**Background**

A university robotics laboratory needs a wheeled robot with an articulated torso, for research on control software and on talking with visitors. It has no arms. It carries a screen at chest height and a sensor head, drives on smooth indoor floors among people, and travels between sites in a van. A small sheet-metal and machining workshop will build ten a year.

**Goals**

- Head cameras between 1.4 and 1.75 m above the floor when standing.
- Upper body turns 150° each way. Head turns 80° each way and nods 80° down.
- Drives at 0.9 m/s or more, and climbs and parks on a 1 in 12 ramp with full load.
- Carries 5 kg (50 N) in each of two open side holders, and 0.5 kg of added instruments on the head.
- Runs for eight hours at an average of 200 W from a 25.6 V battery, which two people can exchange.

**Constraints**

- Standing: at most 1,000 mm wide and 1,100 mm long.
- Stowed for the van: at most 1,000 mm high and 1,400 mm long.
- Mass at most 90 kg, without load.
- Two hand-holds, each good for 400 N upward.
- With the torso upright, a push of 90 N at 1.45 m must not tip it.
- Loss of power or an emergency stop must not let the torso fall or the robot roll away.
- At the torso's joints, a trapped finger must stop the drive.
- The laboratory's 8 inch display stands upright: visible area 96 × 176 mm, four M5 threads on 138 × 176 mm.
- No moulds or press tools for this product. Welding and assembly are done by hand.

# The design

**Weight first, because it decides who tips whom**

My tally of the pieces comes to about 81 kg. The specification declares it, and I size on it, or on 91.5 kg with 10.5 kg of load.

A push of 90 N at 1.45 m is 131 N m about the floor, and that sets the base. Two driven wheels stand forward and two swivel casters behind. A battery low between the wheels is the obvious place, but in the tail its 18 kg stands 544 mm behind the axle and gives 18 × 9.81 × 0.544 = 96 N m. In all the tail holds the nose up with an estimated 172 N m, or 118 N at 1.45 m. With the battery over the axle, 76 N m would remain, and 52 N would tip the robot.

Casters ahead of the axle would also stop a tip. On a rigid frame they can lift the driven wheels off the floor where a ramp begins, so I leave them out. Two fixed feet under the sills' front ends stand in for them, each 127 mm of the frame's tube with a plastic plug for a sole. They hang 25 mm off the floor: where a 1 in 12 ramp begins, 14 mm are left, and in a tip they touch down at 12°, before the balance is lost at 23° or more.

**Wheels for a 1 in 12 ramp**

The ramp asks 898 N × sin 4.8° = 75 N, and rolling about 18 N more. On a 240 mm tyre that is 5.6 N m a wheel, and the geared hub motors are rated at 6 and peak at 18. At 520°/s they give 1.09 m/s. Their 12 N m power-off brakes hold 2 × 12 / 0.12 = 200 N, enough for 12.9°.

**A torso that folds instead of sliding**

A telescopic column would have to sink 0.4 m or more into a hull full of electronics, and it could not bow. I choose two links: a 385 mm thigh on a knee 785 mm above the floor, and a chest with its neck hinge 330 mm above the waist. Laid level, the highest point is the waist motor's hood, at about 850 mm. The controller turns the torso 170° each way, so it stows over the tail, 10° off line.

**Turning without a hard stop**

The 90 N push puts 90 × 1,035.5 / 230.5 = 404 N on the turntable's rim. A V-edged disc runs in four grooved rollers at the top, and a hollow spindle stands in a 6805 bearing 230 mm lower. If the rollers' flanks alone held the disc, their play of 0.5 mm above and below would let the head rock by about 7 mm. So the rollers only centre the disc and keep it from lifting; eccentric bushes set them against it.

The axis is upright. Starting the level torso in 0.3 s takes about 6 N m and a ramp adds 3, against 15 rated from a 60 W gearmotor of 100:1 and an 18:72 gear pair. A slip ring replaces a cable loop, which would need a stop at each end.

**A knee whose lever grows with its load**

With thigh and chest level, the laden torso weighs about 45 N m on the knee. A worm drive of the waist's size gives 25, or 50 at peak, and the push alone asks 90 × 0.665 = 60. A 1,600 N linear actuator pushes on a pin 103 mm above the knee. Its lever is 25 mm with the thigh upright (40 N m) and 103 mm with it level (165 N m). Two 200 N gas springs beside it carry 41 N m of the level load.

The push is the harder case: 60 N m at the upright knee is 2,400 N in the actuator, and from the front the gas springs add 400; it holds 4,000. The pin spans 129 mm between the thigh plates, so it bends with 2,800 × 129 / 4 = 90 N m, less 6 where the springs push back, or 500 N/mm². It is therefore 12 mm of hardened 42CrMo4, which yields at about 900.

**Waist, neck and head**

The level chest asks 14 N m of the waist. A 40 W motor and a 50:1 worm gearbox give 25 and are held to 50 at peak. The neck needs about 1.6 N m of its servo's 3. The pan lifts only the head's small offset, under 0.5 N m of 1. Two self-aligning bearings keep side loads off the neck's servo.

**Fingers**

Struts swing in the disc's window, and the chest closes on the thigh. Safety edges line the window's front and rear and the tops of both thigh covers, and stop the knee and waist motors.

**Made from sheet, tube and bar**

Ten a year without moulds rules out shells of moulded plastic or glass fibre. The hull is flat facets of 1.52 mm 5052 aluminium, laser cut and folded on a brake with a 1.6 mm inner radius. It hangs on a welded frame, mostly of 25 mm steel tube with 2 mm walls. The frame's screw holes are drilled in a jig after welding, because welding pulls tubes out of place; the skins have 5 mm holes for M4 to take up the rest.

The torso's plates are 6061, laser cut, with bearing seats bored afterwards. Shafts, rollers and spacers are turned. Drum, dome, shoulders and the sensor bar's core have pockets and bosses that sheet cannot give, so they are printed in PA12, mostly with 2.5 mm walls.

The handrails are 19 mm stainless tube. At 400 N in mid-span, taken as simply supported, they see 43 N m and 127 N/mm². Their feet screw through the roof into steel tube, not into the skin.

**Leads, and a stop that closes the brakes**

Three leads rise through the spindle's 19 mm bore, one plug after the other. The bow behind the knee, the loose turn round the waist and the loop under the neck take up the folding. The stop button opens two contactors in series and closes the brakes of wheels, knee, waist and neck; the computer stays on.

**Building it and getting back in**

Frame, running gear and electronics come first, then the pedestal with its motor. The turret is lowered in with its struts, and the rollers slide in to meet it. Thigh and chest close plate by plate round their drives, and covers, skirts, battery and side walls follow. For a new battery, four screws free the tail box. Lugs and strap screws are then open from above, and the battery slides out on its tray.

**Check against the brief**

- Width and length: met, 864 and about 961 mm.
- Head cameras: met, 1.58 m with the thigh 14° forward and 1.59 m upright.
- Stowed: met, about 850 mm high and 1,245 mm long.
- Mass: to be weighed; the 81 kg estimate is inside 90.
- Turning and nodding: met, 170°, 90° and 90°.
- Speed: met, 1.09 m/s. Ramp: to be tested, as the calculation leaves only 0.4 N m in hand a wheel. If the motors overheat, they need 6:1 gears for 5:1, which still give 0.91 m/s.
- Endurance: met, 25.6 × 80 = 2,048 Wh against 1,600. Battery exchange: met, 18 kg with two handles.
- Side holders: met, 50 N on four M5 screws each: even at the outer wall it pulls the upper two with 50 × 127 / 188 = 34 N, and their clinch nuts hold hundreds. Head load: met, within the drives' ratings (neck 1.6 N m of 3, pan under 0.5 of 1). The head boxes' thin printed tops are no ground for instruments, so two aluminium posts stand on the head plate, between the drum and the hubs. They come 2 mm through the tops, 80 mm apart, with an M4 thread in each.
- Hand-holds: met at 127 N/mm², as 304 stainless yields at about 205.
- Push: 118 N with the thigh 14° forward, about 105 N estimated in a bent pose, and sideways, over a tyre and a caster turned inward, about 799 × 0.208 / 1.45 = 115 N; to be tested. A harder shove, or a person's weight on the nose, tips the robot forward, and with no front support nothing would catch it. Among visitors that price is too high, so it lands on the two front feet, 12° down. From there about 130 N at 1.45 m, or a person's weight far out on the nose, still carries it over, and a shove arrives with a swing. The feet stand only 132 mm ahead of the axle and catch no fall sideways, so before any robot leaves the workshop a shove test must show what they hold; if that is too little, they must move further forward.
- Power loss: wheels, knee, waist and neck are braked. The turntable has only its gearing to hold a level torso on a ramp; to be tested, and if it creeps, its motor must get a power-off brake too.
- Trapped fingers: to be tested at knee and waist. Missed at the turntable, whose rim runs into open rollers, and at the neck, which nods into a notch in the chest cover; neither has a safety edge. Before release, each roller must get a hood lined with one that stops the turntable, and the notch, made wider and deeper to take it, one that cuts the neck servo's supply; the room for both has to be worked out, as the shins pass close to the rollers and the screen's frame begins 4 mm below the notch.
- Display: met, upright behind a 96 × 176 mm window, on four M5 screws at 138 × 176 mm. Ten a year without moulds: met, as all made pieces are cut, bent, machined, welded or printed.

The model still lacks the rollers' hoods with their safety edges, and the larger neck notch with its own.

design.py (build123d, millimetres) builds the pieces and their assembly, and ends with product, the parts list, where each made piece names the folder of its shop programs. Its other words: bodies: what moves as one, the first standing still; joins: how the copies of a body hold; joints: a tree, each at 0 in the pose drawn; loops: pins that close a linkage; couples: gears, screws, belts and cables; rolls: how it runs on the floor; cables: drawn only; order: each copy with the way it comes from, and how far; show: about six seconds of the product at work; along: threaded on before the wire is fixed; carries: the load of its use; yearly: how many are made in a year; spec: the ratings, loads, sizes and flows of such a product; drives: what moves each axis; tools: tool points with their payload. Part 1 of 6:

FILE: design.py
"""Murom-ISP: a wheeled research robot with a turntable, a folding torso, a chest screen and a sensor head."""

import math
from dataclasses import dataclass
from functools import cache

from build123d import *


def sin(degrees):
    return math.sin(math.radians(degrees))


def cos(degrees):
    return math.cos(math.radians(degrees))


def tan(degrees):
    return math.tan(math.radians(degrees))


def atan(rise, run):
    return math.degrees(math.atan2(rise, run))


def both(points):
    """The points and their mirror images about x = 0."""
    return [(side * x, y) for side in (1, -1) for x, y in points]


def ring(count, diameter, start=0):
    return [(diameter / 2 * cos(start + k * 360 / count), diameter / 2 * sin(start + k * 360 / count)) for k in range(count)]


def grid(across, along):
    return both([(across / 2, along / 2), (across / 2, -along / 2)])


# ---------------------------------------------------------------- stock and fits
THIN, SKIN, SHEET = 1.21, 1.52, 3.04  # sheet gauges
PLATE_5, PLATE_8, PLATE_10 = 4.76, 7.94, 9.53  # stock plate
BEND_R, RELIEF = 1.6, 1.6
TUBE = 25
TUBE_WALL = 2
TUBE_R = 3
FLAT_TUBE = (40, 20)
PRINT_WALL, LEAD_IN = 2.5, 0.5
PRESS = 0.01  # a bearing's seat is this much smaller than its ring
END_GAP = 0.75  # a shaft ends this far short of the stack that its cap clamps
SLIP = 0.02  # a shaft that slides into its holes is this much under size
PITCH = {2: 0.4, 2.5: 0.45, 3: 0.5, 4: 0.7, 5: 0.8, 6: 1, 8: 1.25, 10: 1.5}
CLEAR = {2: 2.4, 2.5: 2.9, 3: 3.4, 4: 4.5, 5: 5.5, 6: 6.6, 8: 9}
FRAME_HOLE = 5  # in the skins, for M4 into the frame, which is drilled after welding
CLINCH = {4: (5.4, 7.9), 5: (6.4, 8.7)}  # shank, body
RIVET_NUTS = {4: (6, 7, 10), 5: (7, 8, 11)}  # body, small countersunk head, length
TAPPING_D = 2.9
TAPPING_PILOT = 2.3
TAPPING_LENGTH = 9.5
BOSS_D = 8
BEARINGS = {"608": (8, 12.5, 22, 7), "6802": (15, 17.9, 24, 5), "6804": (20, 23.8, 32, 7), "6805": (25, 28.8, 37, 7), "6902": (15, 19.2, 28, 7)}  # bore, inner ring, outside, width

# ---------------------------------------------------------------- pose and ranges, degrees
# The controller keeps these ranges. Knee, waist and pan have hard stops behind them, and the turntable has a slip ring
# It also holds knee and waist together to 105 forward, which keeps head and antennas off the hull however the turntable stands
# The tail's weight holds the nose up with 172 N m as drawn: a push at the shoulders lifts the casters at 118 N.
# It tips over the drive axle at 27 degrees as drawn, and at 23 (0.42 g) with the laden torso laid over the nose, when 215 N down on the head would do it; the brakes give 0.25 g.
# Its ramps are 7 degrees at most, in any pose; laden, the brakes hold it on 12.9.
YAW, LEAN, PAN = -56, 14, 4
YAW_RANGE = 170
KNEE_RANGE = 90
WAIST_RANGE = 105
NECK_RANGE = (-30, 90)
PAN_RANGE = 90

# ---------------------------------------------------------------- hull; its tail mirrors its nose, and carries the battery's box
HULL_Y = 21  # the hull's middle, behind the turntable
DECK_X = 162
DECK_Y = 149
DECK_Z = 636
SIDE_X = 305
BROW_Z = 523
CORNER_Z = 185
HEM_X = 171
HEM_Z = 140
VALANCE_Y = 111
VALANCE_Z = 106
ROOF_SLOPE, NOSE_SLOPE, UNDERCUT = 28, 31.5, 15
SEAM, FLANGE = 1.8, 22
ROOF_LENGTH = (SIDE_X - DECK_X) / cos(ROOF_SLOPE)
EAVE_Z = DECK_Z - ROOF_LENGTH * sin(ROOF_SLOPE)
NOSE_LENGTH = (DECK_Z - BROW_Z) / sin(NOSE_SLOPE)
BROW_Y = DECK_Y + NOSE_LENGTH * cos(NOSE_SLOPE)
BROW_BEND = 90 + UNDERCUT - NOSE_SLOPE
HIP_SPREAD = sin(ROOF_SLOPE) / tan(NOSE_SLOPE)  # of the edge between roof and nose, along y for each mm down the roof
HIP_BEND = math.degrees(math.acos(cos(ROOF_SLOPE) * cos(NOSE_SLOPE)))
HIP_TAB = (90, 126)  # along that edge
FRAME_X, NOSE_LAP_X, NOSE_PLATE_X = 157.5, 147, 164
NOSE_RAIL_SCREWS = [(FRAME_X, -26), (FRAME_X, -86), (FRAME_X, -202)]
HIP_SCREW, BROW_SCREW = (230, -86), (230, -202)
POST_SCREWS = [(FRAME_X, -70), (FRAME_X, -370)]
STAY_SCREWS, STAY = [(294, -45), (294, -322)], (130, 20)
SIDE_SCREWS_DOWN, SIDE_SCREWS_IN = (-30, -190, -335), 12
EAVE_SCREWS_Y, EAVE_SCREWS_DOWN = (-223, -132, 0, 132, 223), 152.5
EAVE_TAB_Y, EAVE_TAB, EAVE_TAB_SCREW_Z = 250, (20, 26), 543
PORT = (210, -143)
PORT_D = 50
PORT_THREAD = 40
PORT_BORE = 34
PORT_FACE = 42
PORT_LIP = 3.5
PORT_LENGTH = 12
PORT_RELIEF = 2.5
TAIL_Y = 582
HATCH_X, HATCH_Z = 146.5, (184.5, 412)
HATCH_SCREWS = [(FRAME_X, -150), (FRAME_X, -288)]
TAIL_ARCH = [(138, 405), (172, 186)]  # half width and top of the openings for battery and sills
FAN, FAN_SCREWS, FAN_DEPTH = 80, 71.5, 25  # 80 mm fan pattern
FAN_GUARD_T, FILTER_T = 1.5, 3
FANS = both([(70, -62)])
PANEL_THREAD, PANEL_HOLE = 22, 22.3  # 22 mm panel cut-out to IEC 60947-5-1
REAR_FITTINGS = dict(zip(("Isolator", "Charge socket", "Reset button", "Stop antenna"), both([(235, -110)]) + both([(235, -170)])))
STOP_BUTTON = (-30, 135)
DECK_SCREWS = grid(304, 270)

# ---------------------------------------------------------------- frame and running gear
FRAME_TOP, SILL_Z = DECK_Z - SKIN - PLATE_8, 155
TOP_HALF = DECK_Y + (DECK_Z - FRAME_TOP) / tan(NOSE_SLOPE) - 2 * SKIN / sin(NOSE_SLOPE)
POST_FOOT = BROW_Y - SKIN / cos(UNDERCUT) - BROW_Z * tan(UNDERCUT)  # where the posts' line meets the floor
KNUCKLE_Z = (TOP_HALF + FRAME_TOP / tan(NOSE_SLOPE) - POST_FOOT) / (1 / tan(NOSE_SLOPE) + tan(UNDERCUT))
SILL_HALF = POST_FOOT + SILL_Z * tan(UNDERCUT)
FRAME_INSIDE = FRAME_X - TUBE / 2
CROSS_Y, FLOOR_TUBE_Y, CASTER_Y = 180, 222, 480
PLUG_HEAD = 3
NOSE_CROSS_DOWN = -140
OUTRIGGER_Y = 110
BEARER_HALF = 237
WHEEL_D = 240
TYRE_W = 55
RIM_D = 160
RIM_W, RIM_FLANGE = 46, (170, 3)
RELEASE_LEVER, LEVER_SWITCH = (130, 12, 3), (20, 10, 6)
AXLE_Y = -94
WHEEL_X = 272  # half the track, with the tyres 4 inside the side walls
AXLE_D, AXLE_FLATS, AXLE_LENGTH = 16, 13, 26  # M16 x 1.5 hub motor axle
AXLE_BEAM_Y, WHEEL_PLATE_X = 42, 238
# A side wall that is pushed in meets the motor's standing axle and a stay behind the tyre, 0.5 inside it; it takes 110 N or more to reach the tyre.
AXLE_END, WALL_STAY_Y, WALL_STAY_LENGTH = 31, 55, 130
WHEEL_PLATE, TORQUE_PLATE, TORQUE_SCREWS = (120, 80), (44, 62), [(0, 22), (0, -22)]
CASTER_D, CASTER_W, CASTER_TRAIL = 125, 32, 36
CASTER_BOLTS, CASTER_PLATE = (80, 60), (104, 84)  # 80 x 60 caster plate
SKID, SKID_Z, SKID_SCREWS_X = (44, 32), 42, 9  # its width at the top and at the foot
NOSE_FOOT_Y, NOSE_FOOT_Z = 214, 25  # close behind the skirt's hem; the feet clear a ramp of 7 degrees by 9, and touch down when the robot tips by 12
NOSE_FEET = both([(FRAME_X, -NOSE_FOOT_Y)])
FLOOR, FLOOR_SCREWS = (340, 424), [(FRAME_X, -170), (FRAME_X, 0), (FRAME_X, 170)]
CLAMP_SCREWS, CLAMP_REACH, MOTOR_CABLE_D = [(FRAME_X, AXLE_Y)], 30, 7
FLOOR_Z = SILL_Z + TUBE + SHEET
WHEEL_WALL_TOP, WHEEL_WALL_IN = 330, 12
FLOOR_CABLE_D = 21  # for the clamp's bush

# ---------------------------------------------------------------- handrails and bins
RAIL_D = 19.05
RAIL_WALL = 1.5
RAIL_BEND = 30
RAIL_HEIGHT = 40
RAIL_HALF = 214
RAIL_DOWN = 122
RAIL_LEG = 24
RAIL_HOLE = 19.6
RAIL_FOOT_D = 42
RAIL_STRIP, RAIL_STRIP_AT = (80, 11), (15, 16.5)
RAIL_FOOT_SCREWS = ring(3, 32, 90)
BIN_PLAN = [(432, 154), (354, 198), (SIDE_X, 212)]  # outer corner, crease, root
BIN_TOP, BIN_BOTTOM, BIN_FLOOR_Z = (508, 540, 556), (254, 282, 288), 296
BIN_FLANGE, BIN_FLANGE_Z, BIN_SCREWS = 28, (304, 540), both([(195, 328), (195, 516)])
FLASK_D, FLASK_HEIGHT, FLASK_AT = 56, 224, (-364, -66)

# ---------------------------------------------------------------- sensor bar: (up the skirt, out of it)
BAR = [(-4, 0), (-8, 28.6), (-43.5, 54.7), (-94, 52), (-97, 0)]
BAR_HALF = 225
BAR_TIP_X = 277
BAR_TIP_CREST = (-50, 28)
BAR_TIP_SCALE = (0.7, 0.62)
SONAR = (45, 20)
SONAR_DEPTH = 15
SONAR_CAN = 16
SONAR_CANS = 26
TOP_SONARS_X = (99, 198)
TOP_SONAR_IN = 14.5
FRONT_SONARS_X = (142, 197.5)
FRONT_SONAR_DOWN = 22
SCOOP = 10
BAR_SCREWS, CARRIER_FROM, MID_CARRIER_HALF = [(100, 0), (200, 0)], 72, 28
BAR_TOP_SCREWS = [(sum(TOP_SONARS_X) / 2, -9)]
GALLERY = [(-25, 0), (-25, 16), (-46, 33), (-84, 33), (-84, 0)]  # the cable way inside the carriers
CARRIER_SCREWS, MID_CARRIER_SCREWS = [(86, -72), (220, -72)], both([(20, -72)])
BAR_CABLE_HOLES, BAR_CABLE_D = [(112, -56), (0, -50), (-112, -56)], 24
LEAD_HOLE, EYE_LEAD_HOLE = 12, 18  # they pass a sonar's plug beside a second lead, and the camera's USB plug
EYE_D, EYE_BODY = 36, 26

# ---------------------------------------------------------------- battery and electronics
BATTERY = (260, 250, 190)
BATTERY_Y = 450  # over the casters: it holds the nose up against a push, and when the brakes close
BATTERY_PAD = 3
BATTERY_LIP, BATTERY_APRON = 25, (93, 103)  # the apron's length and bend
BATTERY_TERMINALS, TERMINAL = both([(95, 100)]), (18, 14)  # at the rear, with nothing over them once the hatch is off
BATTERY_SWITCH, BATTERY_SWITCH_Y = (19, 3), 102
BATTERY_HANDLE, BATTERY_HANDLES_Y = (120, 14, 30), 70
STRAP_W = 50
STRAP_PLAY, STRAP_GAP, STRAP_PAD = 1.5, 3.5, (40, 40, 5)  # the pads are squeezed by 30%
STRAP_SCREWS = [(FRAME_X, BATTERY_Y - 14), (FRAME_X, BATTERY_Y + 14)]
EAR, EAR_T = 12, 3  # mounting flange of the boxed units
# Each voltage and duty has a keyed socket of its own, so that no plug fits another's: width, depth and height, and round where the first two are alike.
SOCKETS = {
    "stud": (20, 14, 14), "power": (16, 8, 7), "live": (12, 9, 7), "charge": (14, 7, 7),  # M6 for lugs, XT60 behind the contactors, and two-pole plugs ahead of them
    "12 V": (11, 6, 3), "24 V": (8, 9, 3),  # XT30, and JST VH
    "wheel": (12.5, 12.5, 6),  # passes the wheel plate, the torque plate's flats and the axle nut
    "actuator": (13, 13, 6), "gearmotor": (12, 12, 6), "bus": (11, 11, 3),  # in this order they pass the turntable's spindle, each beside the leads before it
    "head bus": (9.5, 9.5, 3), "servo": (8, 6, 3), "display": (10, 7, 3),  # 12 V with data; the servo's has four poles
    "drive bus": (14, 10, 3), "chain": (9, 7, 3),  # RS-485 and brakes
    "stop": (10, 5, 3), "brake rail": (9, 6, 3), "coil": (8, 7, 3), "enable": (7, 6, 3), "contact": (5, 7, 3), "edge": (7, 4, 3), "limit": (5, 4, 3),  # the safety circuits
    "encoder": (9, 5, 3), "inertial": (10, 4.5, 3), "sensor": (6, 4, 3),  # 5 V
    "network": (16, 14, 3), "USB": (15, 7, 3), "camera": (9, 4, 3), "speaker": (7, 5, 3), "coax": (5, 5, 3),  # RJ45, USB A and C
}
SOCKET_GAP = 3
FLOOR_UNITS = {"Wheel driver": ((70, 96, 34), both([(107, 56)])), "Joint driver": ((64, 66, 26), both([(34, 56)])), "Contactor": ((48, 44, 52), both([(36, 162)])),
               "Main fuse": ((56, 56, 30), [(-112, 162)]), "Branch fuses": ((104, 60, 30), [(0, -50)]), "Converter": ((60, 56, 26), [(112, 162)])}
TRAY_UNITS = {"Computer": ((108, 96, 46), [(-84, 128)]), "Safety relay": ((84, 36, 40), [(-92, 24)]), "Network switch": ((60, 34, 22), [(106, 20)]),
              "Inertial sensor": ((30, 30, 14), [(0, 172)]), "Bus hub": ((44, 34, 16), [(50, 20)])}
UNIT_SOCKETS = {  # rows from front to rear, each from -x
    "Wheel driver": [{"bus in": "chain", "motor": "wheel", "bus out": "chain", "lever": "contact"}, {"supply": "power"}],
    "Joint driver": [{"motor 1": "actuator", "supply": "power", "motor 2": "gearmotor"}, {"bus out": "chain", "board": "drive bus", "bus in": "chain"}],
    "Contactor": [{"coil": "coil", "mirror": "contact"}, {"in": "stud", "out": "stud"}],
    "Main fuse": [{"charge": "charge"}, {"out": "stud", "in": "stud"}],
    "Branch fuses": [{"live": "stud", "minus": "stud", "switched": "stud"}, {"right wheel": "power", "right joints": "power", "converter": "live", "left joints": "power", "left wheel": "power"}],
    "Converter": [{"computer": "12 V", "hub": "12 V", "switch": "12 V", "board": "24 V"}, {"in": "live"}],
    "Computer": [{"right speaker": "speaker", "left speaker": "speaker", "camera": "USB", "hub": "USB", "network": "network", "board": "USB"}, {"supply": "12 V"}],
    "Safety relay": [{"reset": "contact", "lever 2": "contact", "lever 1": "contact", "hub": "enable"},
                     {"stop": "stop", "antenna": "coax", "charge": "contact", "board": "brake rail", "mirror 2": "contact", "coil 2": "coil", "mirror 1": "contact", "coil 1": "coil"}],
    "Network switch": [{"supply": "12 V"}, {"computer": "network"}],
    "Inertial sensor": [{"board": "inertial"}, {}],
    "Bus hub": [{"relay": "enable", "torso": "bus"}, {"supply": "12 V", "computer": "USB"}],
    "Thigh junction": [{"in": "bus", "knee": "encoder"}, {"out": "bus", "waist": "encoder"}],
    "Chest junction": [{"in": "bus"}, {"head": "head bus", "servo": "servo", "display": "display"}],
    "Head hub": [dict.fromkeys(("microphone 1", "presence", "microphone 2"), "sensor"), dict.fromkeys(("sonar 1", "sonar 2", "sonar 3"), "sensor"),
                 {"link": "head bus", "bus": "head bus", "servo": "servo"}, {"antenna": "coax", "camera": "camera", "range": "sensor"}],
}
TRAY = (280, 228)
TRAY_Y = 92
TRAY_POST = 100
TRAY_WINDOW = (52, 96, 88)
TRAY_POSTS = both([(84, -14), (71, 199)])
TRAY_Z = FLOOR_Z + TRAY_POST + SHEET
BOARD = (100, 124)
BOARD_T = 1.6
BOARD_AT = (86, 126)
BOARD_LIFT = 8
BOARD_SCREWS = grid(BOARD[0] - 10, BOARD[1] - 10)
BOARD_PLUGS = {"supply": (30, 52), "relay": (8, 52), "fan 1": (42, 34), "fan 2": (42, 20), "drives": (-22, 52), "encoder": (-42, 28), "inertial": (-42, -34),
               "sonar 1": (31, -54), "sonar 2": (17, -54), "sonar 3": (-24, -54)}
CONTROLLER_AT, CONTROLLER_USB = (-6, -22), (24, 6)  # the mouth of its mini-USB socket: ahead of its middle, and above the board

# ---------------------------------------------------------------- turntable
PEDESTAL, PEDESTAL_HOLE, PEDESTAL_SCREWS = (322, 290), 164, both([(152, -112), (152, 0), (152, 112)])
DISC_D = 192
DISC_T = 10
DISC_Z = 640
DISC_LAND = 3
DISC_WINDOW = (101, 86)
SAFETY_EDGE_T = 5  # lines the front and rear of the window
WINDOW_R = 5.5
HARNESS_HOLE = (0, 58)
HARNESS_D = 22
ROLLER_D = 44
ROLLER_T = 16
ROLLER_CAP_D, ROLLER_CAP_H = 40, 4
ROLLER_PLAY, FLANK_PLAY = 0.03, 0.5  # at the disc's land, and above and below it
ECCENTRIC_D, ECCENTRIC_THROW, ECCENTRIC_HEAD = 12, 0.75, 3
ROLLER_FOOT_D, ROLLER_SLIDE = 18, 7  # each roller slides in to the disc on its foot
ROLLER_CIRCLE = 226
ROLLERS = ring(4, ROLLER_CIRCLE, 45)
ROLLER_Z = DISC_Z + DISC_T / 2
PILLAR_D, PILLARS, SHELF_Z = 16, grid(200, 90), 418
SHELF = [(-112, 57), (112, 57), (112, -57), (34, -98), (-34, -98), (-112, -57)]
YAW_MODULE = 1.5
YAW_TEETH = 72
YAW_PINION_TEETH = 18
YAW_FACE = 10
YAW_GEAR_Z = 425
BACKLASH = 0.08
YAW_CENTRES = YAW_MODULE * (YAW_TEETH + YAW_PINION_TEETH) / 2
SPINDLE_BORE = 19
SPINDLE_END = 386
GEAR_BOSS = 54
GEAR_SPIGOT = 25
GEAR_SCREWS = ring(4, 42, 45)
MOTOR_D, MOTOR_PILOT, YAW_MOTOR_SCREWS = 42, 25, ring(4, 35, 45)  # 42 mm planetary gearhead face
MOTOR_SHAFT, MOTOR_FLAT = 8, 3.5
MOTOR_KEY, MOTOR_KEY_TOP, PINION_KEYWAY = 3, 5.2, (3.06, 5.4)  # 3 x 3 key to DIN 6885
SLIP_RING, SLIP_RING_CUP = (54, 70), (35, 12)
SLIP_RING_POST, SLIP_RING_POST_AT, SLIP_RING_TAB = 25, (0, 42), 1
GUARD_R, GUARD_POCKET_R, GUARD_ROOM, GUARD_LID = 58, 18, 1.5, 2
GUARD_SCREWS = both([(84, 9)])
PINION_HUB_D, PINION_HUB, YAW_ENCODER_SCREWS = 20, 9, ring(2, 48)
FOOT_Z, FOOT_PLATE_Y = 450, (-48, 32)

# ---------------------------------------------------------------- shins and knee: (y, z) on the turret
SHIN_X, KNEE, SHIN_TOP_R = 53.5, (80, 785), 25
SHIN_TOE = [(-36, 0), (-36, 9), (-27, 17), (-19, 17), (-13, 10), (-8, 10)]  # above the disc
SHIN_HEEL = 55
SHIN_SCREWS_Y = (-26, 47)
SHIN_TIE = (50, 676)
KNEE_STOP = (58, 752.5)
KNEE_TAIL = (33, 42)  # of the thigh plates: it meets the stop screws 1 degree behind upright, and the plates' front edges meet them at 91.3
DOWEL_D, DOWEL_LENGTH, DOWEL_Y = 4, 16, 37.5
ANCHOR = (-18, 500)  # the cylinders' lower pin
ARM_W, ARM_SCREWS = 36, 10
PIN_UP = 103  # the cylinders' upper pin, above the knee
PIN_D, PIN_PLAY, EYE_W = 12, 0.03, 12
PIN_HEAD, PIN_NOSE = 6, (0.8, 3)  # what stands out at the keeper, and the lead-in at the other end
KEEPER, KEEPER_SCREWS = (30, 13.5), both([(9, 10.5)])
KEEPER_SLOT, KEEPER_FLOOR = 3.175, 3.5
CYLINDER_D = 28
CYLINDER_BODY = 234
SPRING_ROD = 14
ACTUATOR_ROD = 20
ROD_LENGTH = 200
# The struts are 405 long when out and 280 when in, and go from 400.6 to 282.7 between the knee's stops. A gas spring's rod is screwed into its eye, which takes up its tolerance of 2
ACTUATOR_LIMITS = (284, 400.4)  # its lengths where its limit switches trip, just ahead of the knee's stops
EYE_SHANK, EYE_THREAD, EYE_THREAD_END = (15, 12, 30), 10, 13  # the shank's diameter, and its ends from the pin
ROD_STUD, ROD_FLATS = (20, 42), (12, 5)  # the stud's ends from the pin
SLEEVE_D, SLEEVE_MOUTH = 16, 11.2
KNEE_SHAFT_D = 25
CAP_D = 23.5
CAP_T = 3
TIE_D = 12
KNEE_ENCODER, KNEE_ENCODER_SCREWS = (38, 27), [(15, 15), (-15, -15)]

# ---------------------------------------------------------------- thigh: z from the knee
THIGH_LENGTH, THIGH_X, LINK_R = 385, 64.5, 27
COVER_Y = LINK_R + SKIN
COVER_FLANGE = COVER_Y - 0.3
THIGH_COVER_Z, THIGH_COVER_X = (49, 347), (115, 99.5)
KNEE_NOTCH, GEARBOX_NOTCH, MOTOR_NOTCH = (55, 120), (36.5, 297), (29, 146)  # half width, z
THIGH_SCREWS_Z = [162 + 45.5 * k for k in range(4)]
THIGH_TIES_Z = (135, 230)
THIGH_SLOTS = ((46, 86), (246, 290))
SLOT_W = 24
THIGH_JUNCTION_Z = 182
JUNCTION = (40, 33, 16)
JUNCTION_SCREWS = JUNCTION[1] + EAR
MOUNT_Z = 303
MOUNT_SCREWS_Y = 15
WORM_Y = 32
WAIST_MOTOR_SCREWS = grid(40, 40)
WAIST_MOTOR_FLANGE = (52, 6)
WAIST_TERMINALS, WAIST_TERMINALS_Y = (30, 22, 22), -25  # the box on the motor's tail
WINDING_KEY, KEY_NOTCH = 4, 8
GEARBOX_HALF = 35.5
GEARBOX_Y = (-42, 58)
GEARBOX_Z = 45
GEARBOX_FLANGE = (80, 41)
GEARBOX_PLUG, GEARBOX_LID = (-26, 14), (-8, 40)  # place and diameter
GEARBOX_HUB_X = 41.5
WAIST_EDGE, WAIST_EDGE_X = (60, 10, 3), 67  # safety edges along the top of both covers, where the chest closes on them
EDGE_LEAD_X, EDGE_LEAD_NOTCH = 88, 5
HOOD_Z, HOOD_HEIGHT, HOOD_SCREWS = (143, 302.5), 34, both([(36, 160), (36, 280)])
LIMIT_SWITCHES = both([(22, -34.5)])  # from the waist: the chest plate's edge crosses them at 0.54 a degree, and is at one's middle at 106 degrees
SWITCH_PITCH, SWITCH_PROUD = 0.5, 0.7  # M5 x 0.5 sensors, screwed in until they trip at that angle, and locked
WAIST_STOPS = both([(13.5, -37.5)])  # from the waist: the chest plate meets them at 108.5 degrees
BRACKET_SCREWS = [(0, -46), (0, -56)]  # from the waist
WAIST_ENCODER, WAIST_ENCODER_X, WAIST_ENCODER_SCREWS = (38, 11), 102, ring(2, 28)
KEY, HUB_KEYWAY, KEYWAY_DEPTH = 5, 5.06, 3  # keys and keyways to DIN 6885
WAIST_COIL, NECK_LOOP = 25, 25  # radii of the bus cable's spare turns
MIDDLE_KEY, END_KEY = 50, 10  # their lengths
HUB_D = 44
HUB_FLANGE = 4
HUB_BOSS = 26
HUB_LENGTH = 10.5
HUB_SCREWS = ring(4, 35, 45)

# ---------------------------------------------------------------- chest: z from the waist
CHEST_X, NECK_Z = 75.5, 330
CHEST_BOTTOM, CHEST_WIDEST, CHEST_TOP = (108, 44), (139, 250), 347
WAIST_NOTCH, NECK_NOTCH, CHEST_SCREWS_Z = (49, 87), (20.5, 309), (62, 322)
NECK_NOTCH_R = 11
CHEST_TIES_Z = (110, 215)
CHEST_SLOTS = ((50, 94), (228, 262))
CHEST_JUNCTION_Z = 162
BRIDGE_Z = 271
BRIDGE_W = 34
BRIDGE_SCREWS_Y = 9
SCREEN_Z = 204
SCREEN_WINDOW = (96, 176)
SCREEN_FRAME = (170, 202)
SCREEN_SCREWS, SCREEN_WASHER = grid(138, 176), (14, 2)
SCREEN_EYE = (57, 63)
DISPLAY = (124, 190, 6)
SHOULDER = [(120, 240), (180, 252), (180, 350), (120, 350)]
SHOULDER_PROUD, SHOULDER_SCREWS = 13, [(129, 275), (129, 325)]

# ---------------------------------------------------------------- neck: z from its hinge
NECK_D = 38
FORK_END = 13
FORK_SLOT = 12.1
FORK_R = 3.5
FORK_TOP = 30
NECK_TOP = 52
HEAD_Z = 54
LUG_R = 13
LUG_HALF = 15
NECK_SHAFT_D = 8
NECK_PIN_X, NECK_PIN = 12.5, (3, 24)
LUGS_X = (0, -45)  # the second lug takes side loads on the head off the servo
NECK_BEARING = (8, 15.9, 19, 12, 9)  # GE8-PW: bore, ball, outside, and the widths of ball and ring
NECK_BEARING_PRESS = 0.03  # its seat has no shoulder
NECK_SERVO = (40.2, 61.1, 37)
NECK_SERVO_END = 13
NECK_HORN, NECK_PILOT = (28, 4.5), (8, 2)
NECK_BRAKE, NECK_BRAKE_AT = (26, 14), (0, -30)
NECK_HORN_SCREWS = ring(4, 22, 45)
NECK_SERVO_SCREWS, NECK_FLANGE_T = both([(12, 6), (12, -38)]), 4
NECK_SERVO_HOLE = 3.2  # the servo finds its place on the shaft, and is screwed tight last
PAN_BORE, PAN_GEAR_END = 10, 52  # the bore passes the head's round plug
CIRCLIP_T, CIRCLIP_GROOVE, CIRCLIP_LAND = 1, (14.3, 1.1), 1.5  # DIN 471 15 x 1

# ---------------------------------------------------------------- head: z from its underside
DRUM_D = 104
DRUM_Y = -30
DRUM_TOP = 58
DOME_R = 45.5
DOME_SEAT = 43
DOME_POSTS, DOME_POST_TOP = both([(36, 0)]), 18
DRUM_PORTS = (-80, -53, -13, 13, 53, 80)  # degrees from the front
DRUM_PORT_Z, TRANSDUCER = 39, (12.6, 6)
DRUM_SCREWS = both([(45.5 * sin(a), DRUM_Y - 45.5 * cos(a)) for a in (35, 125)])
CREST_W = 16
CREST_FRONT = 50
CREST_TOP = (39, 44)
CREST_EYES = (8, 19.5, 31)
CREST_EYE_D = 8
BOX_X = 100
BOX_Y = (-27, 35)
BOX_TOP = 56
BOX_SCREWS = [(93, -8), (93, 28), (24, 28)]
MICROPHONES = [(65, 20.5), (83, 20.5)]
MICROPHONE = (9.7, 5)
PRESENCE_AT = (76, 40)
PRESENCE = (13, 5)
SENSOR_LEAD_HOLE = 8  # passes a sensor's plug
HEAD_CABLE_SLOT = (-17, 14, 42)  # y, width, height
ANTENNA_AT, ANTENNA_LENGTH = (72.5, 22), 141
POD_AT = (129, -34, 37.5)
POD_D = 40
POD_LENGTH = 74
POD_BORE = 28
CAMERA_LENGTH = 50
POD_SCREWS, POD_CABLE, POD_CABLE_D = (30, 44), 56, 10  # from the pod's front; the hole passes a USB C plug
CAMERA_SET, CAMERA_FLATS = 37, (26.7, 8)  # the set screw from the pod's front; across the flats, and their length
POD_NUB = (10, 3)
POD_WINDOW, POD_WINDOW_R = (22, 13, 39), 3.5
BEZEL_D = 43
BEZEL_T = 6
BEZEL_BORE = 24
BEZEL_SCREWS = ring(4, 34.5, 45)
PAN_HOUSING_D = 37
PAN_SPACER = 20
PAN_LIP = 2
PAN_HOUSING_SCREWS = ring(3, 30.5, 90)
PAN_MODULE = 1
PAN_TEETH = 32
PAN_FACE = 6
PAN_HUB_D = 24
PAN_CENTRES = PAN_MODULE * PAN_TEETH
PAN_SERVO = (35.6, 50.6, 32)
PAN_SERVO_END = 12
PAN_HORN = (22, 3.5)
PAN_HORN_SCREWS = ring(4, 16, 45)
PAN_SERVO_SCREWS = both([(14, 6), (14, -32)])
PAN_STOP, PAN_STOP_PIN, PAN_STOP_HALF = 95, 14, 24  # degrees, the pin's length, and half the width of the shelf that it meets
HEAD_HUB = (35, 46, 10)
HEAD_HUB_AT = (70, 7.5)
HEAD_HUB_THREADS = ring(2, 24, 90)
INSTRUMENT_POSTS, INSTRUMENT_POST_D, INSTRUMENT_POST_PROUD = both([(40, 25)]), 8, 2  # between drum and hubs, clear of the leads

# ---------------------------------------------------------------- worked out from the sizes above
SHIN_OUT, THIGH_OUT, CHEST_OUT = SHIN_X + PLATE_10, THIGH_X + PLATE_10, CHEST_X + PLATE_8
DISC_TOP = DISC_Z + DISC_T
UPPER_PIN = (KNEE[0] - PIN_UP * sin(LEAN), KNEE[1] + PIN_UP * cos(LEAN))
CYLINDER_LEAN = atan(UPPER_PIN[0] - ANCHOR[0], UPPER_PIN[1] - ANCHOR[1])
CYLINDER_LENGTH = math.dist(ANCHOR, UPPER_PIN)
SPRING_X = (THIGH_X + EYE_W / 2) / 2
THIGH_BEARING_OUT = THIGH_X + BEARINGS["6804"][3]
HUB_OUT = CHEST_OUT + HUB_LENGTH
HORN_X = CHEST_X - NECK_SERVO[2] - NECK_HORN[1]
PAN_GEAR_Z = SHEET + PAN_SERVO[2] + PAN_HORN[1]
PAN_UPPER_Z = SHEET + BEARINGS["6802"][3] + PAN_SPACER


# ================================================================ modelling helpers
UP, DOWN = (Align.CENTER, Align.CENTER, Align.MIN), (Align.CENTER, Align.CENTER, Align.MAX)
FLIP, HALF_TURN = Rot(180, 0, 0), Rot(0, 0, 180)
ALONG_X, FACING = Location(Plane.YZ), Location(Plane.XZ)  # z along +x with (x, y) = (y, z); z along -y with (x, y) = (x, z)


def spots(place, points, z=0):
    return [place * Pos(x, y, z) for x, y in points]


def lifted(places, z):
    return [at * Pos(0, 0, z) for at in places]


def each(outer, inner):
    return [a * b for a in outer for b in inner]


@dataclass
class Bore:
    """A drilled hole that runs along -z of its place. A tapped or reamed one has its finished size as d."""
    at: Location
    d: float
    depth: float
    kind: str = "plain"  # plain, tap, blind tap, ream, blind ream or sunk
    sink: float = 0
    fine: float = 0

    @property
    def pitch(self):
        return self.fine or PITCH[self.d]

    @property
    def drill(self):
        return self.d - self.pitch if "tap" in self.kind else round(self.d - 0.2, 1) if self.kind == "blind ream" else self.d

    @property
    def drill_depth(self):
        return self.depth + 3 * self.pitch if self.kind == "blind tap" else self.depth + 0.5 * (self.kind == "blind ream")

    def outline(self):
        r, core = self.d / 2, self.drill / 2
        if "blind" in self.kind:
            return [(0, 1), (r, 1), (r, -self.depth), (core, -self.depth), (core, -self.drill_depth), (0, -self.drill_depth - core / tan(59))]
        mouth = [(self.sink / 2, 1), (self.sink / 2, 0), (r, r - self.sink / 2)] if self.sink else [(r, 1)]
        return [(0, 1), *mouth, (r, -self.depth - 0.5), (0, -self.depth - 0.5)]


def tapped(places, size, depth, fine=0):
    return [Bore(at, size, depth, "tap", fine=fine) for at in places]


def blind(places, size, depth):
    return [Bore(at, size, depth, "blind tap") for at in places]


def plain(places, d, depth):
    return [Bore(at, d, depth) for at in places]


def reamed(places, d, depth, lead_in=True):
    return [Bore(at, d, depth, "ream", round(d + 2 * LEAD_IN) * lead_in) for at in places]


def sunk(places, size, depth):
    """Countersunk for ISO 10642."""
    return [Bore(at, CLEAR[size], depth, "sunk", 2.24 * size) for at in places]


def for_rivet_nuts(places, size):
    body, head, _ = RIVET_NUTS[size]
    return [Bore(at, body, TUBE_WALL, "sunk", head) for at in places]


def turned(outline):
    """A solid of revolution about z from its half section, (radius, z)."""
    with BuildPart() as part:
        with BuildSketch(Plane.XZ):
            Polygon(*outline, align=None)
        revolve(axis=Axis.Z)
    return part.part


def drill(holes):
    """Cuts the holes from the part that is being built."""
    add([hole.at * turned(hole.outline()) for hole in holes], mode=Mode.SUBTRACT)


def pierce(places, d, reach=4):
    """Cuts round holes through the sheet that lies at the places."""
    with Locations(*places):
        Cylinder(d / 2, 2 * reach, mode=Mode.SUBTRACT)


def circles(points, d):
    """Cuts round holes from the sketch that is being built."""
    with Locations(*points):
        Circle(d / 2, mode=Mode.SUBTRACT)


def sleeve_outline(bore, outside, length, edge=0.3):
    r, big = bore / 2, outside / 2
    return [(r, 0), (big - edge, 0), (big, edge), (big, length - edge), (big - edge, length), (r, length)]


def gear_sketch(module, teeth):
    """Involute teeth of 20 degrees, with a tooth on +x."""
    pitch = module * teeth / 2
    base, root, tip = pitch * cos(20), pitch - 1.25 * module, pitch + module
    involute = lambda r: math.degrees(math.sqrt(max(r / base, 1) ** 2 - 1) - math.acos(min(base / r, 1)))
    half = lambda r: 90 / teeth - math.degrees(BACKLASH * module / 2 / pitch) + involute(pitch) - involute(r)
    at = lambda r, angle: (r * cos(angle), r * sin(angle))
    radii = [root + (tip - root) * k / 5 for k in range(6)]
    with BuildSketch() as sketch:
        with BuildLine():
            for k in range(teeth):
                mid, step = k * 360 / teeth, 360 / teeth
                Spline(*[at(r, mid - half(r)) for r in radii])
                ThreePointArc(at(tip, mid - half(tip)), at(tip, mid), at(tip, mid + half(tip)))
                Spline(*[at(r, mid + half(r)) for r in radii[::-1]])
                ThreePointArc(at(root, mid + half(root)), at(root, mid + step / 2), at(root, mid + step - half(root)))
        make_face()
    return sketch.sketch


@dataclass
class Flap:
    """A part of a sheet that is bent about the sharp edge a to b of its parent's show face, and lies to the left of it.
    A positive angle folds away from the show face. Its outline has x along that edge, from a, and y away from it."""
    a: tuple
    b: tuple
    angle: float
    outline: list
    flaps: tuple = ()
    relief: bool = False

    @property
    def length(self):
        return math.dist(self.a, self.b)

    @property
    def edge(self):
        return Pos(*self.a) * Rot(0, 0, atan(self.b[1] - self.a[1], self.b[0] - self.a[0]))

    def setback(self, t):
        return (BEND_R + t * (self.angle > 0)) * tan(abs(self.angle) / 2)

    def mirrored(self, about=0):
        return Flap((2 * about - self.b[0], self.b[1]), (2 * about - self.a[0], self.a[1]), self.angle, [(self.length - x, y) for x, y in self.outline],
                    tuple(flap.mirrored(self.length / 2) for flap in self.flaps), self.relief)


def flange(a, b, angle, depth, flaps=(), relief=False):
    length = math.dist(a, b)
    return Flap(a, b, angle, [(0, 0), (length, 0), (length, depth), (0, depth)], flaps, relief)


def paired(*flaps, about=0):
    return (*flaps, *(flap.mirrored(about) for flap in flaps))


def symmetric(half):
    """A whole outline from its right half."""
    return [*half, *((-x, y) for x, y in half[::-1])]


def bend_zone(flap, t):
    back = flap.setback(t)
    with BuildPart() as zone:
        with BuildSketch(Plane.XZ.offset(back)):
            Rectangle(flap.length, t, align=(Align.MIN, Align.MAX))
        revolve(axis=Axis((0, -back, -BEND_R - t), (-1, 0, 0)) if flap.angle > 0 else Axis((0, -back, BEND_R), (1, 0, 0)), revolution_arc=abs(flap.angle))
    return zone.part


def folded(outline, flaps, t=SKIN, back=0):
    """A sheet under z = 0 with its flaps bent."""
    with BuildPart() as sheet:
        with BuildSketch():
            Polygon(*outline, align=None)
            if back:
                Rectangle(2000, 2 * back, mode=Mode.SUBTRACT)
            for flap in flaps:
                with Locations(flap.edge * Pos(flap.length / 2, -flap.setback(t))):
                    Rectangle(flap.length + (2 * RELIEF if flap.relief else 1200), 10, align=(Align.CENTER, Align.MIN), mode=Mode.SUBTRACT)
                if flap.relief:
                    with Locations(*spots(flap.edge, [(x, -flap.setback(t)) for x in (-RELIEF / 2, flap.length + RELIEF / 2)])):
                        SlotOverall(3 * RELIEF, RELIEF, rotation=90, mode=Mode.SUBTRACT)
        extrude(amount=-t)
        for flap in flaps:
            add(flap.edge * bend_zone(flap, t))
            add(flap.edge * Rot(-flap.angle, 0, 0) * folded(flap.outline, flap.flaps, t, flap.setback(t)))
    return sheet.part


@dataclass
class Tube:
    """A length of box tube along x, under z = 0. Its ends are (mitre, bevel), and its length is that of its top face."""
    length: float
    start: tuple = (0, 0)
    end: tuple = (0, 0)
    section: tuple = (TUBE, TUBE)
    holes: tuple = ()


def sawn(tube):
    with BuildPart() as part:
        with BuildSketch(Plane.YZ.offset(-40)):
            with Locations((0, -tube.section[1] / 2)):
                RectangleRounded(*tube.section, TUBE_R)
                RectangleRounded(*(side - 2 * TUBE_WALL for side in tube.section), TUBE_R - TUBE_WALL, mode=Mode.SUBTRACT)
        extrude(amount=tube.length + 80)
        for x, (mitre, bevel), keep in ((0, tube.start, Keep.TOP), (tube.length, tube.end, Keep.BOTTOM)):
            split(bisect_by=Plane((x, 0, 0), z_dir=(1, -tan(mitre), -tan(bevel))), keep=keep)
        if tube.holes:
            drill(tube.holes)
    return part.part


# ================================================================ where the links and panels lie
HULL = Pos(0, HULL_Y, 0)
ENDS = [HULL, HULL * HALF_TURN]  # nose and tail, or the sides at +x and -x
NOSE = Pos(0, -DECK_Y, DECK_Z) * Rot(NOSE_SLOPE, 0, 0)
SKIRT = Pos(0, -BROW_Y, BROW_Z) * Rot(90 + UNDERCUT, 0, 0)
ROOF = Pos(DECK_X, 0, DECK_Z) * Rot(0, ROOF_SLOPE, 0)
SIDE = Pos(SIDE_X, 0, 0) * ALONG_X
BIN = Pos(BIN_PLAN[0][0], 0, 0) * ALONG_X
DECK = Pos(0, 0, DECK_Z)
FRONT, REAR = (end * SKIRT for end in ENDS)
TAIL = HULL * Pos(0, TAIL_Y, HATCH_Z[1])
WHEEL_WALL = Pos(FRAME_X + TUBE / 2 + THIN, 0, 0) * ALONG_X
AXLES = [Pos(0, HULL_Y + AXLE_Y, WHEEL_D / 2) * turn * ALONG_X for turn in (Location(), HALF_TURN)]
CASTERS = spots(HULL, both([(FRAME_X, CASTER_Y)]), SILL_Z - PLATE_5)
YAW_MOTOR = Pos(0, -YAW_CENTRES, SHELF_Z - PLATE_10)

TURRET = Rot(0, 0, YAW)
CYLINDER = TURRET * Pos(0, *ANCHOR) * Rot(-CYLINDER_LEAN, 0, 0)
THIGH = TURRET * Pos(0, *KNEE) * Rot(LEAN, 0, 0)
WAIST = THIGH * Pos(0, 0, THIGH_LENGTH)
CHEST = WAIST * Rot(-LEAN, 0, 0)
NECK = CHEST * Pos(0, 0, NECK_Z)
HEAD = NECK * Pos(0, 0, HEAD_Z) * Rot(0, 0, PAN)
COVER = Pos(0, -COVER_Y, 0) * FACING
PAIR = [Location(), HALF_TURN]


def outward(link, x):
    """The two places on a link's cross axis, x to each side, with z pointing out."""
    return [link * turn * Pos(x, 0, 0) * ALONG_X for turn in PAIR]


def facet(k):
    """Face k of the sensor bar, from its upper edge; 0 is the top."""
    (v, w), (v_low, w_low) = BAR[k : k + 2]
    return Pos(0, v, w) * Rot(atan(w - w_low, v - v_low), 0, 0)


def bar_tip():
    """The bar's section at its tip: the faces keep their slopes."""
    crest = Vector(*BAR_TIP_CREST)
    upper, lower = (crest + (Vector(*BAR[k]) - Vector(*BAR[2])) * share for k, share in zip((1, 3), BAR_TIP_SCALE))
    roots = [corner.X + (BAR[k][0] - BAR[j][0]) * corner.Y / BAR[j][1] for corner, k, j in ((upper, 0, 1), (lower, 4, 3))]
    return [(roots[0], 0), (upper.X, upper.Y), BAR_TIP_CREST, (lower.X, lower.Y), (roots[1], 0)]


def tip_facet(k, side):
    """The middle of face k on the tapering end of the bar."""
    root, tip = ([Vector(side * x, *p) for p in section[k : k + 2]] for x, section in ((BAR_HALF, BAR), (BAR_TIP_X, bar_tip())))
    along = (sum(tip, Vector()) - sum(root, Vector())) * side
    return Location(Plane(sum(root + tip, Vector()) / 4, x_dir=along, z_dir=along.cross(root[0] - root[1])))


FACET_WIDTHS = [math.dist(a, b) for a, b in zip(BAR, BAR[1:])]
TOP_ROW = facet(0) * Pos(0, TOP_SONAR_IN - FACET_WIDTHS[0])
FRONT_ROWS = [facet(k) * Pos(0, -FRONT_SONAR_DOWN) for k in (1, 2)]
BAR_UNDERSIDE = facet(3) * Pos(0, -FACET_WIDTHS[3] / 2)
BAR_SHELL_SCREWS = {side: [face * Pos(side * x, y) for face, points in ((BAR_UNDERSIDE, BAR_SCREWS), (facet(0), BAR_TOP_SCREWS)) for x, y in points] for side in (1, -1)}


def sonars(side):
    """The eight sensors of one half of the bar."""
    return [*(TOP_ROW * Pos(side * x, 0) for x in TOP_SONARS_X), *(row * Pos(side * x, 0) for row in FRONT_ROWS for x in FRONT_SONARS_X), tip_facet(1, side), tip_facet(2, side)]


def ears(size, middles):
    return [(x, y + way * (size[1] + EAR) / 2) for x, y in middles for way in (1, -1)]


FLOOR_EARS, TRAY_EARS = ([ear for unit in units.values() for ear in ears(*unit)] for units in (FLOOR_UNITS, TRAY_UNITS))
SIDE_SCREWS = [SKIRT * Pos(side * SIDE_X, down, -SIDE_SCREWS_IN) * Rot(0, side * 90, 0) for side in (1, -1) for down in SIDE_SCREWS_DOWN]
EAVE_SCREWS = spots(ROOF, [(EAVE_SCREWS_DOWN, y) for y in EAVE_SCREWS_Y])
EAVE_TAB_SCREWS = spots(SIDE, both([(EAVE_TAB_Y, EAVE_TAB_SCREW_Z)]))
RAIL_FEET = [ROOF * Pos(RAIL_DOWN, 0) * turn * Pos(0, RAIL_HALF) for turn in PAIR]
RAIL_SCREWS = [at for foot in RAIL_FEET for at in spots(foot, RAIL_FOOT_SCREWS)]
SKID_SCREWS = [Pos(x, TUBE / 2 - CROSS_Y, SILL_Z + TUBE / 2) * Rot(-90, 0, 0) for x in (SKID_SCREWS_X, -SKID_SCREWS_X)]
ARM_END_Y = ANCHOR[0] - (ANCHOR[1] - FOOT_Z) * tan(CYLINDER_LEAN)
FOOT_SCREWS = both([(SHIN_X + PLATE_10 / 2, ARM_END_Y + way * ARM_SCREWS) for way in (1, -1)])
SHIN_SCREWS = both([(SHIN_X + PLATE_10 / 2, y) for y in SHIN_SCREWS_Y])
SHIN_DOWELS = both([(SHIN_X + PLATE_10 / 2, DOWEL_Y)])
THIGH_COVER_SCREWS = both([(THIGH_X + PLATE_10 / 2, z) for z in THIGH_SCREWS_Z])
CHEST_COVER_SCREWS = both([(CHEST_X + PLATE_8 / 2, z) for z in CHEST_SCREWS_Z])
MOUNT_SCREWS = both([(MOUNT_SCREWS_Y, MOUNT_Z + PLATE_10 / 2)])
BRIDGE_SCREWS = both([(BRIDGE_SCREWS_Y, BRIDGE_Z + PLATE_10 / 2)])
LUG_SCREWS = [(x, way * BRIDGE_SCREWS_Y) for x in LUGS_X for way in (1, -1)]
HEAD_HUB_SCREWS = both([(HEAD_HUB_AT[0], HEAD_HUB_AT[1] + y) for _, y in HEAD_HUB_THREADS])
DOME_SCREWS = [(x, DRUM_Y + y) for x, y in DOME_POSTS]
DRUM_PORT_PLACES = [Pos(0, DRUM_Y, DRUM_PORT_Z) * Rot(0, 0, angle) * Pos(0, -DRUM_D / 2, 0) * FACING for angle in DRUM_PORTS]
BOX_FRONT = Pos(0, BOX_Y[0], 0) * FACING
PODS = [Pos(side * POD_AT[0], *POD_AT[1:]) * Rot(-90, 0, 0) * turn for side, turn in zip((1, -1), PAIR)]
POD_SIDE = Pos(-POD_D / 2, 0, 0) * Rot(0, -90, 0)  # the pod's flank toward its box; x runs along the pod


# ================================================================ the welded frame
LENGTHWISE, DOWNHILL = Rot(0, 0, 90), Rot(0, 0, -90)
TOP_RAIL_AT = Pos(FRAME_X, -TOP_HALF, FRAME_TOP) * LENGTHWISE
NOSE_RAIL_FROM = -(DECK_Z - FRAME_TOP - 2 * SKIN * cos(NOSE_SLOPE)) / sin(NOSE_SLOPE)
POST_FROM = (KNUCKLE_Z - BROW_Z - SKIN * sin(UNDERCUT)) / cos(UNDERCUT)
OUTRIGGER_FROM = (FRAME_X + TUBE / 2 - DECK_X + SKIN * sin(ROOF_SLOPE)) / cos(ROOF_SLOPE)
BEARER_AT = ROOF * Pos(RAIL_DOWN, BEARER_HALF, -SKIN) * DOWNHILL
SKID_TUBE_AT = Pos(-FRAME_INSIDE, -CROSS_Y, SILL_Z + TUBE)
SILL_NUTS = FLOOR_SCREWS + STRAP_SCREWS + CLAMP_SCREWS
SILL_MITRE, HIP_MITRE = (90 - UNDERCUT) / 2, atan(HIP_SPREAD, 1)

TOP_RAIL = Tube(2 * TOP_HALF, (0, -NOSE_SLOPE / 2), (0, NOSE_SLOPE / 2), holes=for_rivet_nuts([Pos(y + TOP_HALF, FRAME_X - x) for x, y in PEDESTAL_SCREWS if x > 0], 5))
NOSE_RAIL = Tube((FRAME_TOP - KNUCKLE_Z) / sin(NOSE_SLOPE), (0, -NOSE_SLOPE / 2), (0, BROW_BEND / 2), holes=for_rivet_nuts([Pos(NOSE_RAIL_FROM - v, 0) for _, v in NOSE_RAIL_SCREWS], 4))

POST = Tube((KNUCKLE_Z - SILL_Z) / cos(UNDERCUT), (0, -BROW_BEND / 2), (0, SILL_MITRE), holes=for_rivet_nuts([Pos(POST_FROM - v, 0) for _, v in POST_SCREWS], 4))
TAIL_POST_SCREWS = POST_SCREWS[:1] + HATCH_SCREWS
TAIL_POST = Tube((KNUCKLE_Z - SILL_Z - TUBE) / cos(UNDERCUT), (0, -BROW_BEND / 2), (0, -UNDERCUT), holes=for_rivet_nuts([Pos(POST_FROM - v, 0) for _, v in TAIL_POST_SCREWS], 4))
SILL = Tube(SILL_HALF + TAIL_Y - PLUG_HEAD, (0, -SILL_MITRE), holes=for_rivet_nuts([Pos(y + SILL_HALF, 0, -TUBE) * FLIP for _, y in SILL_NUTS], 5))
CROSS_TUBE = Tube(2 * FRAME_INSIDE)
FLOOR_NUTS = FLOOR_EARS + TRAY_POSTS
SKID_TUBE = Tube(2 * FRAME_INSIDE, holes=for_rivet_nuts([SKID_TUBE_AT.inverse() * at for at in SKID_SCREWS], 5))
AXLE_BEAM = Tube(2 * (WHEEL_PLATE_X - PLATE_5))
WALL_STAY = Tube(WALL_STAY_LENGTH)
NOSE_FOOT = Tube(SILL_Z - NOSE_FOOT_Z - PLUG_HEAD)
OUTRIGGER = Tube(RAIL_DOWN - FLAT_TUBE[0] / 2 - OUTRIGGER_FROM, (0, -ROOF_SLOPE), section=FLAT_TUBE)
BEARER = Tube(2 * BEARER_HALF, (-HIP_MITRE, 0), (HIP_MITRE, 0), FLAT_TUBE,
              plain([BEARER_AT.inverse() * at * Pos(0, 0, -SKIN) for at in RAIL_FEET], 20, FLAT_TUBE[1]) + for_rivet_nuts([BEARER_AT.inverse() * at * Pos(0, 0, -SKIN) for at in RAIL_SCREWS], 4))


def make_top_rail():
    return sawn(TOP_RAIL)


def make_nose_rail():
    return sawn(NOSE_RAIL)


def make_post():
    return sawn(POST)


def make_tail_post():
    return sawn(TAIL_POST)


def make_sill():
    return sawn(SILL)


def make_cross_tube():
    return sawn(CROSS_TUBE)


def make_skid_tube():
    return sawn(SKID_TUBE)


def make_axle_beam():
    return sawn(AXLE_BEAM)


def make_wall_stay():
    return sawn(WALL_STAY)


def make_nose_foot():
    """Catches the robot when it tips forward."""
    return sawn(NOSE_FOOT)


def make_outrigger():
    return sawn(OUTRIGGER)


def make_rail_bearer():
    return sawn(BEARER)


WHEEL_PLATE_HOLES = tapped(spots(Location(), TORQUE_SCREWS), 5, PLATE_5)


def make_wheel_plate():
    with BuildPart() as plate:
        with BuildSketch():
            with Locations((0, 4)):
                RectangleRounded(*WHEEL_PLATE, 6)
            circles([(0, 0)], AXLE_D + 0.3)
        extrude(amount=-PLATE_5)
        drill(WHEEL_PLATE_HOLES)
    return plate.part


def make_torque_plate():
    """Takes the flats of the hub motor's axle."""
    with BuildPart() as plate:
        with BuildSketch():
            RectangleRounded(*TORQUE_PLATE, 6)
            with BuildSketch(mode=Mode.SUBTRACT):
                Circle(AXLE_D / 2 + 0.15)
                Rectangle(AXLE_FLATS + 0.2, 2 * AXLE_D, mode=Mode.INTERSECT)
            circles(TORQUE_SCREWS, CLEAR[5])
        extrude(amount=-PLATE_5)
    return plate.part


def make_caster_plate():
    with BuildPart() as plate:
        with BuildSketch():
            RectangleRounded(*CASTER_PLATE, 8)
            circles(grid(*CASTER_BOLTS), CLEAR[8])
        extrude(amount=-PLATE_5)
    return plate.part


STAY_HOLES = tapped([Pos(STAY_SCREWS[0][0] - FRAME_X - TUBE / 2, 0)], 4, PLATE_5)


def make_skirt_stay():
    """Stands out from a post to the skirt's corner"""
    with BuildPart() as stay:
        with BuildSketch() as blank:
            Rectangle(*STAY, align=(Align.MIN, Align.CENTER))
            fillet(blank.vertices().group_by(Axis.X)[-1], 3)
        extrude(amount=-PLATE_5)
        drill(STAY_HOLES)
    return stay.part


SKID_HOLES = plain(spots(Location(), both([(SKID_SCREWS_X, 0)])), CLEAR[5], PLATE_8)


def make_skid():
    """The tab under the nose. It stands clear of the floor: the weight in the tail keeps the robot upright."""
    with BuildPart() as skid:
        with BuildSketch() as blank:
            Polygon(*symmetric([(SKID[0] / 2, 11), (SKID[1] / 2, SKID_Z - SILL_Z - TUBE / 2)]), align=None)
            fillet(blank.vertices(), 3)
        extrude(amount=-PLATE_8)
        drill(SKID_HOLES)
    return skid.part


# ================================================================ the hull's skins
def down_skirt(z):
    return (z - BROW_Z) / cos(UNDERCUT)


def roof_blank():
    half = DECK_Y - SEAM
    spread = ROOF_LENGTH * HIP_SPREAD
    along = Vector(-HIP_SPREAD, 1).normalized()
    inset = Vector(-SEAM, 0) + Vector(along.Y, -along.X) * (SKIN / sin(HIP_BEND))
    a, b = (inset + along * reach for reach in HIP_TAB)
    tab = flange((a.X, a.Y), (b.X, b.Y), HIP_BEND, FLANGE - 3, relief=True)
    slope = [(0, 0), (0, 2), (-spread, ROOF_LENGTH), (2 * half + spread, ROOF_LENGTH), (2 * half, 2), (2 * half, 0)]
    eave, middle = ROOF_LENGTH - SKIN / cos(ROOF_SLOPE), half - EAVE_TAB_Y
    eave_tab = flange((middle - EAVE_TAB[0] / 2, eave), (middle + EAVE_TAB[0] / 2, eave), 90 - ROOF_SLOPE, EAVE_TAB[1], relief=True)
    return symmetric([(DECK_X, half), (DECK_X, -half)]), paired(Flap((DECK_X, half), (DECK_X, -half), ROOF_SLOPE, slope, paired(tab, eave_tab, about=half)))


def make_roof():
    with BuildPart() as roof:
        add(folded(*roof_blank()))
        local = [Pos(0, 0, -DECK_Z) * turn for turn in PAIR]
        pierce(each(local, EAVE_SCREWS), CLEAR[4])
        pierce(each(local, RAIL_SCREWS), FRAME_HOLE)
        pierce(each(local, RAIL_FEET), RAIL_HOLE)
        pierce(each(local, spots(NOSE, both([HIP_SCREW])) + EAVE_TAB_SCREWS), CLINCH[4][0])
        pierce(spots(Location(), DECK_SCREWS), FRAME_HOLE)
        centre = Pos(0, -HULL_Y)
        pierce([centre], PEDESTAL_HOLE)
        pierce(spots(centre, [STOP_BUTTON]), PANEL_HOLE)
        with BuildSketch(Plane(centre)):
            with PolarLocations((ROLLER_CIRCLE + ROLLER_SLIDE) / 2, len(ROLLERS), 45):
                SlotCenterToCenter(ROLLER_SLIDE, ROLLER_FOOT_D + 2)
        extrude(amount=-SKIN, mode=Mode.SUBTRACT)
    return roof.part


def make_nose_plate():
    with BuildPart() as plate:
        with BuildSketch():
            with Locations((0, -0.5)):
                RectangleRounded(2 * NOSE_PLATE_X + 4, NOSE_LENGTH - 1, 1, align=(Align.CENTER, Align.MAX))
            with Locations(*both([(NOSE_PLATE_X + 2, 0)])):
                Rectangle(14, 14, rotation=45, mode=Mode.SUBTRACT)
            circles(both(NOSE_RAIL_SCREWS), FRAME_HOLE)
        extrude(amount=-SKIN)
    return plate.part
